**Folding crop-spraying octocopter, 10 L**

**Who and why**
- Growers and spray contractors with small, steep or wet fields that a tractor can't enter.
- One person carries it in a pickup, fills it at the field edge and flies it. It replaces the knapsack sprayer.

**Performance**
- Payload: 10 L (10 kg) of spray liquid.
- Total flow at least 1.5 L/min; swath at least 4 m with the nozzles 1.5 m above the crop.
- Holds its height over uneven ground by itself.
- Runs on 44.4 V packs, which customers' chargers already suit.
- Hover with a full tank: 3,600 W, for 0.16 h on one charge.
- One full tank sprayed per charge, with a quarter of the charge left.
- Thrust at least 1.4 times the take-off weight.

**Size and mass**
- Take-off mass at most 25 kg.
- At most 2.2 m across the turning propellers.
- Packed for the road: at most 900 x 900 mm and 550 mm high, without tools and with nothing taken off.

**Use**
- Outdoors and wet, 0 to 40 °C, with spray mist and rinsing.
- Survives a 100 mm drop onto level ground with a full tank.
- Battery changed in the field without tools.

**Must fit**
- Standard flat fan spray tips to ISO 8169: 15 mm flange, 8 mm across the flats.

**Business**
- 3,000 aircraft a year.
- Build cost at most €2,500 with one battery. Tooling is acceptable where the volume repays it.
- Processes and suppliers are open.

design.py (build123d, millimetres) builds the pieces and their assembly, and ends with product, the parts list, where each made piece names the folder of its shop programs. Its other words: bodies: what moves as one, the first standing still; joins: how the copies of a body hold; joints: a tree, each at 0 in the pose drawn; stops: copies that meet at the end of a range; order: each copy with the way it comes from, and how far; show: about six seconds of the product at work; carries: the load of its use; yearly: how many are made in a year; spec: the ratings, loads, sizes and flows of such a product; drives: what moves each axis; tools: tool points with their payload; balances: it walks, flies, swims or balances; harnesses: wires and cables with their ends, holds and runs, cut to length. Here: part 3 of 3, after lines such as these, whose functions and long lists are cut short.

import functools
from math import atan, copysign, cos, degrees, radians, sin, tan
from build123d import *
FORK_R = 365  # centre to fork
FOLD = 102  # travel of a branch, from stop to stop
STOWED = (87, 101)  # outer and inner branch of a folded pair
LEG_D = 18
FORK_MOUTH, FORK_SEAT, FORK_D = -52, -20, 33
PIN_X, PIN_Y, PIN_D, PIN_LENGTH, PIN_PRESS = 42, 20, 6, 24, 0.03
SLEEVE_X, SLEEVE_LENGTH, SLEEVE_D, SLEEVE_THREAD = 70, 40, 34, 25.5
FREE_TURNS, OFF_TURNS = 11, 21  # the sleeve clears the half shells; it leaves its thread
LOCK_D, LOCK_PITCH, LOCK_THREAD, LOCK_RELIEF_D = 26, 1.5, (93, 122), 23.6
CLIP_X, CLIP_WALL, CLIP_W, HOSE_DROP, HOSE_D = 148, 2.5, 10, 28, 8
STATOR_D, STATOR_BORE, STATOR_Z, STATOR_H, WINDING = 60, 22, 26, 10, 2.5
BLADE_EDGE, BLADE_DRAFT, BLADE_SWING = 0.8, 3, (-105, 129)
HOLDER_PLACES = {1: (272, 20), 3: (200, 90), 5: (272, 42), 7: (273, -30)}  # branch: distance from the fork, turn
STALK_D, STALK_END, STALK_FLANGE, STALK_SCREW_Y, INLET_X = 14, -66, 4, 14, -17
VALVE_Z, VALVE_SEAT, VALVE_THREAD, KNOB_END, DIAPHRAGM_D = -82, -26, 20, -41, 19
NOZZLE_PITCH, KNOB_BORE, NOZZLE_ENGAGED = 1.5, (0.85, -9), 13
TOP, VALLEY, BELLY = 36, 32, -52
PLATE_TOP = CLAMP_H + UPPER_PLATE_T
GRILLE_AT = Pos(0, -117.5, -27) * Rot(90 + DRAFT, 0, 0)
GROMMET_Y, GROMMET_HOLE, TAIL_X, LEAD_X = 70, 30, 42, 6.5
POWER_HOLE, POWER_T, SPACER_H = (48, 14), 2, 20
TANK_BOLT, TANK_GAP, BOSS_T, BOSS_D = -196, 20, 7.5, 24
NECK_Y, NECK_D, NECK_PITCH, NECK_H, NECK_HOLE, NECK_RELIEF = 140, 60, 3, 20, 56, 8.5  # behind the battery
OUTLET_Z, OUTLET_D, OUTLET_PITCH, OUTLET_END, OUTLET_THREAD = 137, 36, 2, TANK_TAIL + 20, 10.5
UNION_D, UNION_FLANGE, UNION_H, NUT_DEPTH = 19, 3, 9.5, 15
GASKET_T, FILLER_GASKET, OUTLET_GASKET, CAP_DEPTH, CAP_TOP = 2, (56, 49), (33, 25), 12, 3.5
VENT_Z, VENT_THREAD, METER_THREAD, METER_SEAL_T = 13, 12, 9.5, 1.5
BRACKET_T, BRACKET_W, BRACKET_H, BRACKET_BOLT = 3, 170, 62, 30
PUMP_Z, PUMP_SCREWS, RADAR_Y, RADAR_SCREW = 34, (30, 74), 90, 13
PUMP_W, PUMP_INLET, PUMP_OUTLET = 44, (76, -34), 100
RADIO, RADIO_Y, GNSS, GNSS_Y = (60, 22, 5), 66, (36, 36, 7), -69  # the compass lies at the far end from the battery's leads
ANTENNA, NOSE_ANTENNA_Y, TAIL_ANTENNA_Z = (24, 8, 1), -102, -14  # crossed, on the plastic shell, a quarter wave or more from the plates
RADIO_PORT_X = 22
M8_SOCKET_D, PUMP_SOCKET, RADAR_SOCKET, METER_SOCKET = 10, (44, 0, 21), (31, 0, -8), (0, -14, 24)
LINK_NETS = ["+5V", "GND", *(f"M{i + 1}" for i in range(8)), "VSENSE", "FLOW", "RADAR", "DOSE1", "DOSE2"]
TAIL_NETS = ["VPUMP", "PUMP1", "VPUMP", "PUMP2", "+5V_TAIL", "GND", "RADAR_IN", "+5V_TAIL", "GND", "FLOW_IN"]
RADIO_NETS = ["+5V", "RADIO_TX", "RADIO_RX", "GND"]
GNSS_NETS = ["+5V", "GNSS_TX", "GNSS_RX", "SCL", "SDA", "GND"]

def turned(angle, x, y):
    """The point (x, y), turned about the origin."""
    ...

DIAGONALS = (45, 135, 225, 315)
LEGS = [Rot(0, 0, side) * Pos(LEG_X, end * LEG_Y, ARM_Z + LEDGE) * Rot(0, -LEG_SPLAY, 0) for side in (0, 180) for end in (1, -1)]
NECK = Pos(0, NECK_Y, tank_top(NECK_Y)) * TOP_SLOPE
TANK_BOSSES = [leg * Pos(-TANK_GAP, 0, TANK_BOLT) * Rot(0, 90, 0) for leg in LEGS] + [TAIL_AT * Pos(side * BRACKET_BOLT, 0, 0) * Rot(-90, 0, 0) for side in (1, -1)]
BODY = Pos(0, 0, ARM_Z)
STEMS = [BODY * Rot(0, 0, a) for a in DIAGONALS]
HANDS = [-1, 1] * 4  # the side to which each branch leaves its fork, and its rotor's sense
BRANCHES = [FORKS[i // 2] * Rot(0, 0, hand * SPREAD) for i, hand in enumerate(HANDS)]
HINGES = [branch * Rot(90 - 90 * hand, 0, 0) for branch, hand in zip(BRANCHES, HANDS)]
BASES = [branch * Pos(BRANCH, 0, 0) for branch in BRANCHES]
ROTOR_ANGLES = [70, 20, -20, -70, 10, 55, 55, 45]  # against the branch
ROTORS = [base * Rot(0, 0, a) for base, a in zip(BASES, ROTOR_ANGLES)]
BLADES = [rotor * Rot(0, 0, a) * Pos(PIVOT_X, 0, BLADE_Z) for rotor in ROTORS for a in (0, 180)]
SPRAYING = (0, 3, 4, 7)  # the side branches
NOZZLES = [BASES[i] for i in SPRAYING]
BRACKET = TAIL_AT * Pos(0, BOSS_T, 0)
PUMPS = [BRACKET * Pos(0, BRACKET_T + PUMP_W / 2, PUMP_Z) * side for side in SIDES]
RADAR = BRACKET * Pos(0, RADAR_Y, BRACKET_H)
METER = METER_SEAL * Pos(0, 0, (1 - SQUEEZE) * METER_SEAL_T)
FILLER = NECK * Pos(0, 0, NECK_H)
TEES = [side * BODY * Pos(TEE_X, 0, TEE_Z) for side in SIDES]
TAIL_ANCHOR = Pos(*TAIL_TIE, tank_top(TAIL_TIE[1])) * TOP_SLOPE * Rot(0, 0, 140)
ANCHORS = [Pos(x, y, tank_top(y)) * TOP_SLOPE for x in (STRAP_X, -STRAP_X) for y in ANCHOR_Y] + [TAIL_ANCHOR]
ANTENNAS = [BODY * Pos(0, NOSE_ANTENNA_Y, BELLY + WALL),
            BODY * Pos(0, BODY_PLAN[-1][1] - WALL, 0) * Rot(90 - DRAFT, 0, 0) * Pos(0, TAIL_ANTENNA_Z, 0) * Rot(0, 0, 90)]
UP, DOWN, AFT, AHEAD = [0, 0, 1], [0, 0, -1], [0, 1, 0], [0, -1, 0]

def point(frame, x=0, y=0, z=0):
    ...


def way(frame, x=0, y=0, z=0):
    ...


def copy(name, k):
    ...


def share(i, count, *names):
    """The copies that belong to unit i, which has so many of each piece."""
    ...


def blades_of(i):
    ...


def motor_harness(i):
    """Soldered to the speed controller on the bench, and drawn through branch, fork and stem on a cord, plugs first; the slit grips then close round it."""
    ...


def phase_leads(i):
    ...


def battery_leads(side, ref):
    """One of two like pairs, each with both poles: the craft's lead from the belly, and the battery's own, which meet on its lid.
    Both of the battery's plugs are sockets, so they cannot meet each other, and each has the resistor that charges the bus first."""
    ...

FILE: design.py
def antenna_lead(k, run, holds=None):
    side = 1 - 2 * k
    return {"name": f"Antenna {k + 1}", "after": copy("Antenna", k), "holds": holds or {}, "runs": [["radio", *run, "antenna"]],
            "ends": {"radio": {"on": "Radio module-1", "by": "U.FL", "at": point(BODY, side * 24, RADIO_Y, PLATE_TOP + RADIO[2]), "out": UP, "exit": [0, -side, 0]},
                     "antenna": {"on": copy("Antenna", k), "by": "lead", "at": point(ANTENNAS[k], 0, ANTENNA[1] / 2, ANTENNA[2]), "out": way(ANTENNAS[k], y=1)}},
            "cables": [{"kind": "coax 1.13", "d": 1.13, "from": "radio", "to": "antenna"}]}


def signal_lead(name, after, first, second, nets, amps, length, *through):
    colour = lambda net: {"+5V": "red", "GND": "black"}.get(net, "white")
    return {"name": name, "after": after, "ends": {"a": first, "b": second}, "runs": [["a", length, *through, "b"]],
            "wires": [[net, f"a.{k}", f"b.{k}", f"AWG28 silicone {colour(net)}", amps if colour(net) != "white" else 0.01] for k, net in enumerate(nets, 1)]}


def tail_harness():
    """Both pumps, the radar and the flow meter, down the right rear leg; each has a round cable of its own, on which its plug seals.
    M8 contacts to IEC 61076-2-104: 1 plus, 3 minus, 4 signal."""
    units, last = {"right": (1, 2), "left": (3, 4), "radar": (5, 6, 7), "meter": (8, 9, 10)}, "Tank bolt, thread lock-4"
    cores = lambda ways: [[TAIL_NETS[k - 1], str(k), pin, colour, 0.5 if len(ways) == 2 else 0.3] for k, pin, colour in zip(ways, "134", ("brown", "blue", "black"))]
    plug = lambda name, frame, at, out, **more: {"on": name, "by": "M8 3", "at": point(frame, *at), "out": way(frame, *out), "keyed": "numbered sleeve", "after": last, **more}
    pump = lambda k: plug(copy("Pump", k), PUMPS[k], PUMP_SOCKET, UP, by="M8 4", exit=way(PUMPS[k], -1))
    return {"name": "Tail", "after": "Power board-1",
            "ends": {"board": {"board": "Power board-1", "ref": "J10"}, "right": pump(0), "left": pump(1),
                     "radar": plug("Terrain radar-1", RADAR, RADAR_SOCKET, (1, 0, 0), exit=way(RADAR, y=-1)), "meter": plug("Flow meter-1", METER, METER_SOCKET, AHEAD)},
            "holds": {"belly": {"by": "Tail grommet-1", "at": point(BODY, TAIL_X, GROMMET_Y, BELLY + 1), "along": DOWN, "after": "Tail grommet-1"},
                      "y": {"tie": "Pump bracket-1", "at": point(BRACKET, 0, 16, BRACKET_H + BRACKET_T + 3.5), "along": way(BRACKET, y=1), "after": last},
                      "tank": {"tie": "Strap anchor-5", "at": point(TAIL_ANCHOR, z=7.7), "along": way(TAIL_ANCHOR, 1), "after": last},
                      "leg": {"tie": "Leg-1", "at": point(LEGS[0], 0, LEG_D / 2 + 3.2, -88), "along": way(LEGS[0], z=-1), "after": last}},
            "runs": [{"via": ["board", 29.5, "belly", 125, [70, 74, 322], [108, 66, 320], "leg", 128, [140, 95, 262], "tank", 128, [35, 188, 260], "y"], "cover": "braid"},
                     ["y", 55, "right"], ["y", 55, "left"], ["y", 95, "radar"], ["y", 140, point(BRACKET, -34, 56, 50), "meter"]],
            "cables": [{"kind": f"{len(ways)}x0.25 PUR cable", "d": 3.5, "from": "board", "to": unit, "cores": cores(ways)} for unit, ways in units.items()]}


def hose(name, after, first, second, run, holds=None):
    ends = {key: {"on": piece, "by": "fitting", "at": at, "out": out} for key, (piece, at, out) in zip("ab", (first, second))}
    return {"name": name, "after": after, "ends": ends, "holds": holds or {}, "runs": [["a", *run, "b"]],
            "cables": [{"kind": f"white PU hose {HOSE_D}x5", "d": HOSE_D, "colour": "white", "from": "a", "to": "b"}]}


def hoses():
    found = []
    for k, i in enumerate(SPRAYING):
        side, branch, stem = int(k in (1, 2)), BRANCHES[i], STEMS[i // 2]
        tee, end = TEES[side], -HANDS[i]
        holds = {"fork": {"tie": copy("Fork", i // 2), "at": point(stem, FORK_R + FORK_MOUTH + 3, *turned(-35 * end, 0, -FORK_D / 2 - HOSE_D / 2 - 0.3)), "along": way(stem, 1)},
                 "clip": {"by": copy("Hose clip", k), "at": point(branch, CLIP_X, 0, -HOSE_DROP), "along": way(branch, 1)}}
        found.append(hose(f"Nozzle hose {k + 1}", "Foam holder-4", (copy("Hose tee", side), point(tee, y=20 * end), way(tee, y=end)),
                          (copy("Hose fitting", k), point(NOZZLES[k], INLET_X - 18, 0, -HOSE_DROP), way(branch, -1)),
                          [265, point(tee, 10, 80 * end, -6), "fork", 205, "clip", 265], holds))
    for side, (pump, tee, x) in enumerate(zip(PUMPS, TEES, (1, -1))):
        found += [hose(f"Feed hose {side + 1}", "Foam holder-4", (copy("Pump", side), point(pump, PUMP_OUTLET), way(pump, 1)),
                       (copy("Hose tee", side), point(tee, 20), way(tee, 1)), [335, [x * 150, 190, 215], [x * 170, 90, 255], [x * 155, 20, 315]]),
                  hose(f"Suction hose {side + 1}", "Bracket screw, thread lock-2", ("Flow meter-1", point(METER, 18 * x, 0, 20), [x, 0, 0]),
                       (copy("Pump", side), point(pump, PUMP_INLET[0], 0, PUMP_INLET[1]), way(pump, z=-1)), [90])]
    return found


def harnesses():
    port = lambda ref: {"board": "Flight controller-1", "ref": ref}
    module = lambda name, x, y, out: {"on": name, "by": "lead", "at": point(BODY, x, y, PLATE_TOP + 3), "out": [0, out, 0], "row": [out, 0, 0], "pitch": 1.25}
    taped = lambda x, y: {"by": "tape", "on": "Upper plate-1", "at": point(BODY, x, y, PLATE_TOP + 0.8), "along": AHEAD}
    return [*map(motor_harness, range(8)), *map(phase_leads, range(8)),
            *battery_leads(-1, "J21"), *battery_leads(1, "J22"),
            signal_lead("Link", "Flight controller-1", port("J1"), {"board": "Power board-1", "ref": "J9"}, LINK_NETS, 0.45, 80, point(BODY, 0, 40, 12), point(BODY, 0, 22, -8)),
            signal_lead("Radio", "Radio module-1", port("J2"), module("Radio module-1", -RADIO_PORT_X, RADIO_Y - RADIO[1] / 2, -1), RADIO_NETS, 0.2, 29),
            signal_lead("Receiver", "Satellite receiver-1", port("J3"), module("Satellite receiver-1", 0, GNSS_Y + GNSS[1] / 2, 1), GNSS_NETS, 0.06, 26),
            antenna_lead(0, [80, "side", 90, "nose", 110, point(BODY, 14, -98, 0), point(BODY, 0, -84, -40)], {"side": taped(58, 0), "nose": taped(26, -78)}), antenna_lead(1, [75]),
            tail_harness(), *hoses()]


def made(folder, material, finish, **more):
    return {"folder": folder, "material": material, "finish": finish, **more}


def unit(name, material, finish, grams, **more):
    return {"bought": name, "material": material, "finish": finish, "grams": grams, **more}


def thread(male, d, pitch, start, end):
    return {"male": male, "d": d, "pitch": pitch, "from": start, "to": end}


NYLON, DIE_CAST, GRAVITY_CAST, TUBE, GEAR_TUBE = "PA6-GF30", "aluminium A380", "aluminium A356", "aluminium 6061-T6", "aluminium 7075-T6"
BLACK, PAINT, WHITE = "#1d1d1f plastic", "#202022 paint", "#f3f3f5 plastic"
MOTOR = "frameless brushless outrunner motor 6010, 130 rpm/V, 48 V 770 W, sensorless"
STANDARD = {
    "ISO7380 M3x8 A2": ["Board screw, thread lock", "Motor screw, thread lock"],
    "ISO7380 M3x10 A2": ["Pump screw, thread lock", "Radar screw, nylon patch"],
    "ISO7380 M3x12 A2": ["Hub screw, thread lock", "Flange screw, nylon patch"], "ISO7380 M3x16 A2": ["Pinch bolt"],
    "ISO7380 M3x30 A2": ["Leg bolt"], "ISO4762 M3x40 A2": ["Clamp bolt, thread lock", "Fork bolt"],
    "ISO7380 M4x10 A2": ["Pivot screw, thread lock"], "ISO7380 M4x8 A2": ["Bracket screw, thread lock"], "ISO7380 M4x30 A2": ["Tank bolt, thread lock"],
    "TAPPING 2.9x6.5 A2": ["Twist screw"], "TAPPING 2.9x9.5 A2": ["Shell screw", "Cover screw", "Controller screw"], "TAPPING 2.9x13 A2": ["Stalk screw", "Tee screw"],
    "ISO10511 M3x0.5 A2": ["Fork nut", "Pinch nut", "Leg nut"], "CLINCH M3": ["Clinch nut"], "ISO2338 6x24 A2": ["Hinge pin"], "ORING 24x2": ["Sleeve O-ring"],
    "BEARING 688": ["Bearing outer ring", "Bearing inner ring"], "DIN6799 6": ["Shaft clip"],
}
PIECES = {
    "Lower plate": made("lower_plate", "aluminium 6061-T6", PAINT),
    "Upper plate": made("upper_plate", "aluminium 6061-T6", PAINT),
    "Stem clamp": made("stem_clamp", DIE_CAST, "aluminium"),
    "Power board": made("power_board", "FR4", "black plastic"),
    "Flight controller": made("flight_controller", "FR4", "green plastic"),
    "Speed controller": made("speed_controller", "FR4", "green plastic"),
    "Upper shell": made("upper_shell", "ASA", WHITE),
    "Lower shell": made("lower_shell", "ASA", WHITE),
    "Intake grille": made("intake_grille", "PA6", BLACK),
    "Air filter": made("air_filter", "foam", "#101010 plastic"),
    "Stem collar": made("stem_collar", "rubber EPDM", "black rubber"),
    "Stem": made("stem", TUBE, PAINT),
    "Fork": made("fork", GRAVITY_CAST, PAINT),
    "Hinge end": made("hinge_end", DIE_CAST, PAINT, threads=[thread(True, LOCK_D, LOCK_PITCH, [LOCK_THREAD[1], 0, 0], [LOCK_THREAD[0], 0, 0])]),
    "Lock sleeve": made("lock_sleeve", NYLON, BLACK, threads=[thread(False, LOCK_D, LOCK_PITCH, [0, 0, SLEEVE_LENGTH], [0, 0, SLEEVE_THREAD])]),
    "Branch": made("branch", TUBE, PAINT),
    "Stem cable grip": made("stem_cable_grip", "rubber EPDM", "black rubber"),
    "Branch cable grip": made("branch_cable_grip", "rubber EPDM", "black rubber"),
    "Hose clip": made("hose_clip", "rubber EPDM", "black rubber"),
    "Foam holder": made("blade_holder", "foam", "#2a2a2a plastic"),
    "Motor base": made("motor_base", NYLON, BLACK),
    "Lamp lens": made("lamp_lens", "PC", "#e8e8ec plastic"),
    "Base cover": made("base_cover", NYLON, BLACK),
    "Motor foot": made("motor_foot", DIE_CAST, "aluminium"),
    "Bearing spacer": made("bearing_spacer", TUBE, "aluminium"),
    "Motor shaft": made("motor_shaft", "stainless steel 303", "stainless steel"),
    "Motor bell": made("motor_bell", DIE_CAST, "aluminium"),
    "Motor fan": made("motor_fan", NYLON, BLACK),
    "Propeller hub": made("propeller_hub", DIE_CAST, PAINT),
    "Hub plate": made("hub_plate", DIE_CAST, PAINT),
    "Propeller blade CW": made("blade_cw", NYLON, "#4a474b plastic"),
    "Propeller blade CCW": made("blade_ccw", NYLON, "#4a474b plastic"),
    "Nozzle stalk": made("nozzle_stalk", "PP-GF30", BLACK),

    "Nozzle body": made("nozzle_body", "PP-GF30", BLACK, threads=[
        thread(True, VALVE_THREAD, NOZZLE_PITCH, [VALVE_SEAT, 0, VALVE_Z], [VALVE_SEAT + NOZZLE_ENGAGED, 0, VALVE_Z])]),
    "Valve diaphragm": made("valve_diaphragm", "rubber EPDM", "black rubber"),
    "Spring seat": made("spring_seat", "PP", WHITE),
    "Valve spring": made("valve_spring", "stainless steel 304", "stainless steel"),
    "Valve knob": made("valve_knob", "PP-GF30", BLACK, threads=[thread(False, VALVE_THREAD, NOZZLE_PITCH, *[[0, 0, z] for z in KNOB_BORE])]),
    "Nozzle cap": made("nozzle_cap", "PA6", "#e8501c plastic"),
    "Leg socket": made("leg_socket", DIE_CAST, PAINT),
    "Leg": made("leg", GEAR_TUBE, PAINT),
    "Skid tee": made("skid_tee", NYLON, BLACK),
    "Skid": made("skid", GEAR_TUBE, PAINT),
    "Skid pad": made("skid_pad", "rubber EPDM", "#4b4846 plastic"),
    "Tank clamp": made("tank_clamp", NYLON, BLACK),
    "Tank": made("tank", "HDPE", "#e4f1f3 plastic"),
    "Outlet spout": made("outlet_spout", "HDPE", WHITE, threads=[thread(True, OUTLET_D, OUTLET_PITCH, [0, 0, 0], [0, 0, -OUTLET_THREAD])]),
    "Filler neck": made("filler_neck", "HDPE", WHITE, threads=[thread(True, NECK_D, NECK_PITCH, [0, 0, NECK_H], [0, 0, NECK_RELIEF])]),
    "Filler gasket": made("filler_gasket", "rubber EPDM", "black rubber"),
    "Filler cap": made("filler_cap", "PP", BLACK, threads=[thread(False, NECK_D, NECK_PITCH, [0, 0, -CAP_DEPTH], [0, 0, 0])]),
    "Outlet gasket": made("outlet_gasket", "rubber EPDM", "black rubber"),
    "Outlet cap": made("outlet_cap", "PP", BLACK, threads=[thread(False, OUTLET_D, OUTLET_PITCH, [0, 0, -NUT_DEPTH], [0, 0, 0])]),
    "Outlet union": made("outlet_union", "PP", BLACK),
    "Pump bracket": made("pump_bracket", "aluminium 5052-H32", PAINT),
    **{name: {"bought": size} for size, names in STANDARD.items() for name in names},
    "Motor stator": unit(MOTOR, "copper", "copper", 135),
    "Motor rotor": unit(MOTOR, "mild steel S235", PAINT, 58),
    "Wave washer": unit("wave spring washer 8.1 x 10.5, bearing preload", "stainless spring steel 301", "stainless steel", 0.1),
    "Blade wave washer": unit("wave spring washer 8.4 x 16 x 0.25, free height 1.5, 75 N/mm", "stainless spring steel 301", "stainless steel", 0.3),
    "Friction washer": unit("nylon friction washer 9 x 16 x 0.5", "PA6", "white plastic", 0.1),
    "Board spacer": unit("hexagon spacer M3 x 20, female both ends", TUBE, "aluminium", 1.2, threads=[thread(False, 3, 0.5, [0, 0, 0], [0, 0, SPACER_H])]),
    "Flange bush": unit("spacer sleeve 3.2 x 6 x 2", TUBE, "aluminium", 0.1),
    "Compression limiter": unit("flanged compression limiter M3, 4.5 x 2, flange 8 x 0.5", "stainless steel 304", "stainless steel", 0.3),
    "Hinge bush": unit("flanged plain bush 6 x 8 x 5, flange 12 x 1, PTFE-lined", "stainless steel 316", "stainless steel", 1.2),
    "Damper": unit("pull-through silicone gel ball damper 7.4 x 5 for holes of 3.2, 0.2 N/mm", "silicone", "blue plastic", 0.15),
    "Antenna": unit("self-adhesive 2.4 GHz film antenna with coax lead", "PET", BLACK, 1),
    "Radio module": unit("2.4 GHz radio module with two U.FL antenna sockets, 5 V 1 W", "ABS", BLACK, 12),
    "Satellite receiver": unit("GNSS receiver module with patch antenna and compass, 5 V 0.3 W", "ABS", BLACK, 24),
    "Power grommet": unit("slit rubber grommet 30 x 2 for two bundles of 9", "rubber EPDM", "black rubber", 4),
    "Tail grommet": unit("slit rubber grommet 30 x 2 for one bundle of 9", "rubber EPDM", "black rubber", 4),
    "Hose fitting": unit("push-in hose fitting 8 mm, M8 x 1, with seal", "acetal (POM)", BLACK, 4, threads=[thread(True, 8, 1, [0, 0, 0], [0, 0, -7])]),
    "Hose tee": unit("push-in hose tee 8 mm with mounting eye", "PP", "#e6e2d6 plastic", 9),
    "Tip strainer": unit("nozzle strainer, 100 mesh", "PP", "green plastic", 1),
    "Tip gasket": unit("flat gasket 15 x 9 x 1", "rubber EPDM", "black rubber", 0.2),
    "Spray tip": unit("flat fan spray tip 110 degrees, size 01, 0.43 L/min at 3.5 bar", "acetal (POM)", "#f07018 plastic", 1.5),
    "Tank boss": unit("spin-weld tank boss 24, face type, with blind M4 insert", "HDPE", WHITE, 4, threads=[thread(False, 4, 0.7, [0, 0, BOSS_T], [0, 0, 1])]),
    "Vent valve": unit("tank vent valve M6", "PP", BLACK, 1, threads=[thread(True, 6, 1, [0, 0, 0], [0, 0, -VENT_THREAD])]),
    "Foot strainer": unit("weighted foot strainer, 50 mesh, with 8 mm barb", "stainless steel 316", "stainless steel", 16),
    "Pick-up hose": unit("rubber hose 10 x 7", "rubber EPDM", "black rubber", 12),
    "Meter seal": unit("flat gasket 19 x 14 x 1.5", "rubber EPDM", "black rubber", 0.2),
    "Flow meter": unit("turbine flow meter 0.3 to 3 L/min, 5 V, M14 x 1.5 inlet with barb, two 8 mm outlets", "acetal (POM)", BLACK, 30,
                       threads=[thread(True, 14, 1.5, [0, 0, 0], [0, 0, -METER_THREAD])]),
    "Pump": unit("diaphragm pump 48 V 25 W, 1 L/min at 4 bar, suppressed", NYLON, BLACK, 260, threads=[
        thread(False, 3, 0.5, [x, side * PUMP_W / 2, 0], [x, side * (PUMP_W / 2 - 8), 0]) for side in (1, -1) for x in PUMP_SCREWS]),
    "Terrain radar": unit("24 GHz terrain radar, 5 V 1.5 W", "ASA", BLACK, 70, threads=[
        thread(False, 3, 0.5, [side * RADAR_SCREW, 0, 0], [side * RADAR_SCREW, 0, -8]) for side in (1, -1)]),
    "Battery": unit("lithium polymer battery 12S 44.4 V 14 Ah, 145 A peak, with protection, thermistor, handle, and a fuse in each of two leads", "PC", BLACK, 3700),
    "Strap anchor": unit("weld-on strap loop 20 mm", "HDPE", BLACK, 1),
    "Battery strap": unit("hook-and-loop strap 20 mm", "fabric", BLACK, 6),
}


def bodies():
    found = {"frame": ["Lower plate-1"], "filler cap": ["Filler cap-1", "Filler gasket-1", "Vent valve-1"]}
    for i in range(8):
        found[f"branch {i + 1}"] = share(i, 1, "Hinge end", "Hinge pin", "Sleeve O-ring", "Branch", "Motor base", "Twist screw", "Lamp lens", "Speed controller",
                                         "Branch cable grip", "Base cover", "Motor foot", "Motor stator", "Bearing spacer") \
            + share(i, 2, "Pinch bolt", "Pinch nut", "Controller screw", "Bearing outer ring") + share(i, 4, "Cover screw", "Compression limiter", "Motor screw, thread lock")
        found[f"sleeve {i + 1}"] = share(i, 1, "Lock sleeve")
        found[f"rotor {i + 1}"] = share(i, 1, "Motor shaft", "Wave washer", "Shaft clip", "Motor rotor", "Motor bell", "Motor fan", "Propeller hub", "Hub plate") \
            + share(i, 2, "Bearing inner ring", "Hub screw, thread lock", "Pivot screw, thread lock", "Blade wave washer") + share(i, 4, "Friction washer")
        for letter, name in zip("ab", blades_of(i)):
            found[f"blade {i + 1}{letter}"] = [name]
    for k, i in enumerate(SPRAYING):  # under pressure the diaphragm and its seat lift a few tenths, which is no joint
        found[f"branch {i + 1}"] += share(k, 1, "Hose clip", "Nozzle stalk", "Hose fitting", "Nozzle body", "Valve diaphragm", "Spring seat", "Valve spring",
                                          "Valve knob", "Tip strainer", "Spray tip", "Nozzle cap") + share(k, 2, "Stalk screw", "Tip gasket")
    for k, i in enumerate(HOLDER_PLACES):
        found[f"branch {i + 1}"] += share(k, 1, "Foam holder")
    return found


def joins():
    found = [["Intake grille-1", "Lower shell-1", "snap"], ["Battery-1", "Tank-1", "rests"], ["Power grommet-1", "Lower shell-1", "press"],
             ["Tail grommet-1", "Lower shell-1", "press"], ["Pick-up hose-1", "Flow meter-1", "press"], ["Pick-up hose-1", "Foot strainer-1", "press"],
             ["Filler gasket-1", "Filler cap-1", "press"]]
    found += [[name, "Upper plate-1", "glue"] for name in ("Radio module-1", "Satellite receiver-1")]  # double-sided tape
    found += [[copy("Clinch nut", k), "Lower plate-1", "press"] for k in range(32)]
    found += [[name, "Lower shell-1", "glue"] for name in share(0, 2, "Antenna")]
    found += [[name, seat, "press"] for name in share(0, 4, "Damper") for seat in ("Upper plate-1", "Flight controller-1")]
    found += [[copy("Hinge bush", k), copy("Fork", k // 4), "press"] for k in range(16)]
    found += [[name, "Tank-1", "weld"] for name in ["Filler neck-1", "Outlet spout-1"] + share(0, 6, "Tank boss") + share(0, len(ANCHORS), "Strap anchor")]
    for k in range(4):
        found += [[copy("Stem clamp", k), copy("Stem", k), "clamp"], [copy("Fork", k), copy("Stem", k), "glue"], [copy("Skid pad", k), copy("Skid", k // 2), "press"],
                  [copy("Nozzle body", k), copy("Nozzle stalk", k), "weld"], [copy("Hose clip", k), copy("Branch", SPRAYING[k]), "press"],
                  [copy("Foam holder", k), copy("Branch", 2 * k + 1), "clamp"], [copy("Stem cable grip", k), copy("Stem", k), "press"],
                  [copy("Battery strap", k // 2), copy("Strap anchor", k), "tie"]]  # looped through and closed by hook and loop
    for i in range(8):
        found += [[*share(i, 1, a, b), how] for a, b, how in (
            ("Hinge end", "Branch", "glue"), ("Hinge pin", "Hinge end", "press"), ("Motor base", "Branch", "clamp"), ("Lamp lens", "Motor base", "glue"),
            ("Motor stator", "Motor foot", "glue"), ("Motor shaft", "Motor bell", "press"), ("Motor rotor", "Motor bell", "glue"), ("Branch cable grip", "Branch", "press"))]
        # The rings are push fits between shoulders, so that the wave washer can preload them
        found += [[name, copy(seat, i), "press"] for race, seat in (("Bearing outer ring", "Motor foot"), ("Bearing inner ring", "Motor shaft")) for name in share(i, 2, race)]
    return found


def parked(i):
    """Rotor i stands across its branch, with both blades folded back along it."""
    return {f"rotor {i + 1}": 90 - ROTOR_ANGLES[i], f"blade {i + 1}a": 90, f"blade {i + 1}b": -90}


def joints():
    found = [{"name": "filler cap", "type": "screw", "on": "frame", "moves": "filler cap", "at": point(FILLER), "axis": way(FILLER, z=1), "pitch": NECK_PITCH,
              "range": [0, 360 * CAP_DEPTH / NECK_PITCH], "comes_out": True}]
    for i, hand in enumerate(HANDS):
        n, neighbour = i + 1, (i + hand) % 8
        found += [
            {"name": f"fold {n}", "type": "hinge", "on": "frame", "moves": f"branch {n}", "at": point(HINGES[i], PIN_X, PIN_Y), "axis": [0, 0, hand],
             "range": [0, FOLD], "after": {f"sleeve {n}": 360 * FREE_TURNS, **parked(i), **parked(neighbour)},
             "holds_by": [copy("Lock sleeve", i), copy("Fork", i // 2)]},  # when open; a folded pair is clipped together with its foam holder
            {"name": f"sleeve {n}", "type": "screw", "on": f"branch {n}", "moves": f"sleeve {n}", "at": point(BRANCHES[i], SLEEVE_X),
             "axis": way(BRANCHES[i], 1), "pitch": LOCK_PITCH, "range": [0, 360 * OFF_TURNS], "comes_out": True},
            {"name": f"rotor {n}", "type": "hinge", "on": f"branch {n}", "moves": f"rotor {n}", "at": point(BASES[i], z=STATOR_Z), "axis": UP}]
        for k, letter in enumerate("ab"):
            found.append({"name": f"blade {n}{letter}", "type": "hinge", "on": f"rotor {n}", "moves": f"blade {n}{letter}", "at": point(BLADES[2 * i + k]),
                          "axis": UP, "range": sorted(hand * a for a in BLADE_SWING), "holds_by": [copy("Friction washer", 4 * i + 2 * k + 1), blades_of(i)[k]]})
    return found


def stops():
    return [stop for i in range(8) for stop in (
        *[{"joint": f"fold {i + 1}", "at": at, "between": [copy("Hinge end", i), copy("Fork", i // 2)]} for at in (0, FOLD)],
        {"joint": f"sleeve {i + 1}", "at": 0, "between": share(i, 1, "Lock sleeve", "Hinge end")})]


def put(names, come=None, travel=60):
    return {"put": [names] if isinstance(names, str) else names, **({"from": come, "travel": travel} if come else {})}


def group(name, *steps):
    return {"group": name, "steps": list(steps)}


def branch_steps(i):
    """Motor, base and branch are built on the bench, and pinned into the fork."""
    n, out = i + 1, way(BRANCHES[i], 1)
    own = lambda name, count=1: share(i, count, name)
    lower, upper = zip(own("Bearing outer ring", 2), own("Bearing inner ring", 2))
    clip = [put(copy("Hose clip", SPRAYING.index(i)), out, 280)] if i in SPRAYING else []
    return [
        group(f"bell {n}", put(own("Motor bell")), put(own("Motor shaft"), UP), put(own("Motor rotor"), DOWN)),
        # A tube through the foot's open bore backs the upper inner ring as the shaft goes in.
        # With the shaft's head on the anvil and the foot held by its rim, a flat punch then pushes both rings of the lower bearing home.
        group(f"motor {n}", put(own("Motor foot")), put(list(upper), DOWN), put(own("Motor stator"), UP), put(f"@bell {n}", UP),
              put(own("Bearing spacer"), DOWN), put(list(lower), DOWN), put(own("Wave washer"), DOWN), put(own("Shaft clip"), way(ROTORS[i], -1))),
        group(f"base {n}", put(own("Motor base")), put(f"@motor {n}", UP), put(own("Compression limiter", 4), DOWN), put(own("Motor screw, thread lock", 4), DOWN),
              put(own("Speed controller"), DOWN), put(own("Controller screw", 2), DOWN)),
        group(f"branch {n}", put(own("Hinge end")), put(own("Sleeve O-ring"), out), put(own("Lock sleeve"), out, 70), put(own("Branch"), out),
              put(own("Branch cable grip"), out), *clip,
              put(f"@base {n}", out), put(own("Pinch bolt", 2), way(BRANCHES[i], y=-1)), put(own("Pinch nut", 2), way(BRANCHES[i], y=1)),
              put(own("Twist screw"), UP)),
        put(f"@branch {n}", out), put(own("Hinge pin"), UP)]


def closing_steps(i):
    """Once its harness is in, a base gets its cover, nozzle and lens, and the motor its fan and propeller."""
    own = lambda name, count=1: share(i, count, name)
    steps = [put(own("Base cover"), DOWN)]
    if i in SPRAYING:
        k, inward = SPRAYING.index(i), way(BRANCHES[i], -1)
        body, strainer, tip, cap, above, below = share(k, 1, "Nozzle body", "Tip strainer", "Spray tip", "Nozzle cap") + share(k, 2, "Tip gasket")
        steps = [group(f"tip {k + 1}", put(cap), put(tip, UP), put(below, UP)),
                 group(f"nozzle {k + 1}", put(own("Base cover")), put(copy("Nozzle stalk", k), DOWN), put(share(k, 2, "Stalk screw"), DOWN),
                       *[put(name, DOWN) for name in (body, above, strainer)],
                       {**put(f"@tip {k + 1}", DOWN), "turn": {"at": point(BASES[i]), "axis": UP, "angle": -90}},
                       *[put(copy(name, k), inward) for name in ("Hose fitting", "Valve diaphragm", "Spring seat", "Valve spring", "Valve knob")]),
                 put(f"@nozzle {k + 1}", DOWN)]
    washers = own("Friction washer", 4)
    stack = (own("Motor fan"), own("Propeller hub"), own("Hub screw, thread lock", 2), washers[::2], blades_of(i), washers[1::2],
             own("Blade wave washer", 2), own("Hub plate"), own("Pivot screw, thread lock", 2))
    return steps + [put(own("Cover screw", 4), DOWN), put(own("Lamp lens"), way(BRANCHES[i], 1))] + [put(names, UP, 30) for names in stack]


def gear_steps(side):
    legs = (2 * side, 2 * side + 1)
    frame = LEGS[legs[0]]
    pair = lambda name: share(side, 2, name)
    bolted = lambda which, x, y: [put([copy(name, 3 * k + j) for k in legs for j in which], way(frame, s * x, s * y), 35) for name, s in (("Leg bolt", 1), ("Leg nut", -1))]
    ends = lambda name, travel: [put(copy(name, k), way(frame, y=end), travel) for k, end in zip(legs, (1, -1))]
    return [group(f"gear {side + 1}", put(copy("Skid", side)), *ends("Skid tee", 220), *ends("Skid pad", 120), put(pair("Leg"), way(frame, z=1)),
                  *bolted((1, 2), 1, 0), put(pair("Tank clamp"), way(frame, z=1), 220)),
            put(f"@gear {side + 1}", way(frame, z=-1)), *bolted((0,), 0, -1)]


def order():
    every = lambda name, count: share(0, count, name)
    nuts, screws = every("Clinch nut", 32), every("Board screw, thread lock", 8)
    aft, nose = way(BRACKET, y=1), way(GRILLE_AT, z=1)
    steps = [put("Lower plate-1"), put(nuts[:20], DOWN), put(nuts[20:], UP), put(every("Board spacer", 4), DOWN), put(screws[:4], UP),
             put("Power board-1", DOWN), put(screws[4:], DOWN)]
    for k, stem in enumerate(STEMS):
        steps += [group(f"stem {k + 1}", put(copy("Stem", k)), put(copy("Stem collar", k), way(stem, -1), 90), put(copy("Stem clamp", k), way(stem, -1)),
                        put(copy("Fork", k), way(stem, 1)), put(share(2 * k, 2, "Hinge bush"), UP), put(share(2 * k + 1, 2, "Hinge bush"), DOWN),
                        put(share(k, 2, "Fork bolt"), UP), put(share(k, 2, "Fork nut"), DOWN)), put(f"@stem {k + 1}", UP)]
    steps += [put("Upper plate-1", UP), put(every("Clamp bolt, thread lock", 20), UP)]
    for k, angle in enumerate(DIAGONALS):
        steps += [*branch_steps(2 * k), *branch_steps(2 * k + 1), {"put": [copy("Stem cable grip", k)], "path": [[*turned(angle, -34, 0), 0], [0, 0, 60]]}]
    steps += [put(every("Damper", 4), UP), put("Flight controller-1", UP), put(["Radio module-1", "Satellite receiver-1"], UP),
              put("Lower shell-1", DOWN, 80), put(every("Antenna", 2), UP, 90), put(["Power grommet-1", "Tail grommet-1"], DOWN),
              put(every("Flange bush", 12), DOWN), put(every("Leg socket", 4), DOWN), put(every("Flange screw, nylon patch", 12), DOWN),
              *gear_steps(0), *gear_steps(1), put(every("Hose tee", 2), DOWN), put(every("Tee screw", 2), DOWN),
              group("pumps", put("Pump bracket-1"), put(every("Pump", 2), aft, 110), put(every("Pump screw, thread lock", 4), way(BRACKET, y=-1)),
                    put("Terrain radar-1", way(BRACKET, z=-1)), put(every("Radar screw, nylon patch", 2), way(BRACKET, z=1))),
              group("pick-up", put("Outlet union-1"), put("Outlet cap-1", AFT), put("Meter seal-1", AFT), put("Flow meter-1", AFT),
                    *[put(name, AHEAD) for name in ("Outlet gasket-1", "Pick-up hose-1", "Foot strainer-1")]),
              group("filler", put("Filler cap-1"), put("Filler gasket-1", way(NECK, z=-1)), put("Vent valve-1", way(NECK, z=1))),
              group("tank", put("Tank-1"), *[put(copy("Tank boss", k), way(boss, z=1)) for k, boss in enumerate(TANK_BOSSES)], put(every("Strap anchor", len(ANCHORS)), UP),
                    put("Outlet spout-1", AFT), {"put": ["@pick-up"], "path": [[0, 11, 0], [0, 262, 13.5], [0, 70, 0]]},
                    put("@pumps", aft), put(every("Bracket screw, thread lock", 2), aft),
                    *[put(name, way(NECK, z=1)) for name in ("Filler neck-1", "@filler")]),
              put("Upper shell-1", UP), put(every("Shell screw", 4), DOWN, 46), put("Air filter-1", nose), put("Intake grille-1", nose),
              put("@tank", AFT, 300), *[put(copy("Tank bolt, thread lock", k), way(leg, 1)) for k, leg in enumerate(LEGS)]]
    steps += [step for i in range(8) for step in closing_steps(i)]
    steps += [put(copy("Foam holder", k), way(BRANCHES[i] * Rot(a, 0, 0), z=-1)) for k, (i, (_, a)) in enumerate(HOLDER_PLACES.items())]
    return steps + [{"put": ["Battery-1"], "path": [[0, 0, 68.5], [0, -300, 0]]}, {"put": every("Battery strap", 2), "in_place": "threaded"}]


def show():
    spin = lambda turns: {f"rotor {i + 1}": hand * 360 * turns + 90 - ROTOR_ANGLES[i] for i, hand in enumerate(HANDS)}
    blades = {name: angle for i in range(8) for name, angle in parked(i).items() if name.startswith("blade")}
    fold = lambda hand, angle: {f"fold {i + 1}": angle for i in range(8) if HANDS[i] == hand}
    return [{"light": True, "seconds": 0.3}, {"move": spin(4), "seconds": 3, "steady": True},
            {"move": {**blades, **{f"sleeve {i + 1}": 360 * FREE_TURNS for i in range(8)}}, "seconds": 1},
            {"move": fold(-1, STOWED[1]), "seconds": 1.2}, {"move": fold(1, STOWED[0]), "seconds": 1.2}]


product = {
    "name": "Agricultural spraying octocopter drone, 10 L, with folding arms",
    "yearly": 3000,
    "pieces": PIECES,
    "bodies": bodies(),
    "joins": joins(),
    "joints": joints(),
    "stops": stops(),
    "drives": [{"joint": f"rotor {i + 1}", "by": share(i, 1, "Motor stator", "Motor rotor"), "rated": 0.8, "peak": 1.25, "speed": 34800, "brake": False} for i in range(8)],
    "tools": [{"on": "Tank-1", "at": [0, 24, 176], "payload_kg": 10}],  # the middle of the liquid
    "balances": True,
    "carries": [{"on": ["Tank-1"], "newtons": 100}],  # 10 L of liquid
    "harnesses": harnesses(),
    "order": order(),
    "show": show(),
    "spec": {"grams": 12500, "volts": 44.4, "watts": 3600, "run_hours": 0.16, "use": "outdoor, wet", "celsius": [0, 40], "rpm": 4000,
             "flows": [{"of": "water", "bar": 0.02, "in": [0, 0, OUTLET_Z + 20], "out": point(METER, 16, 0, 20), "bore": 5}]},  # the suction side; hoses, pumps and valves lead on to the tips
}
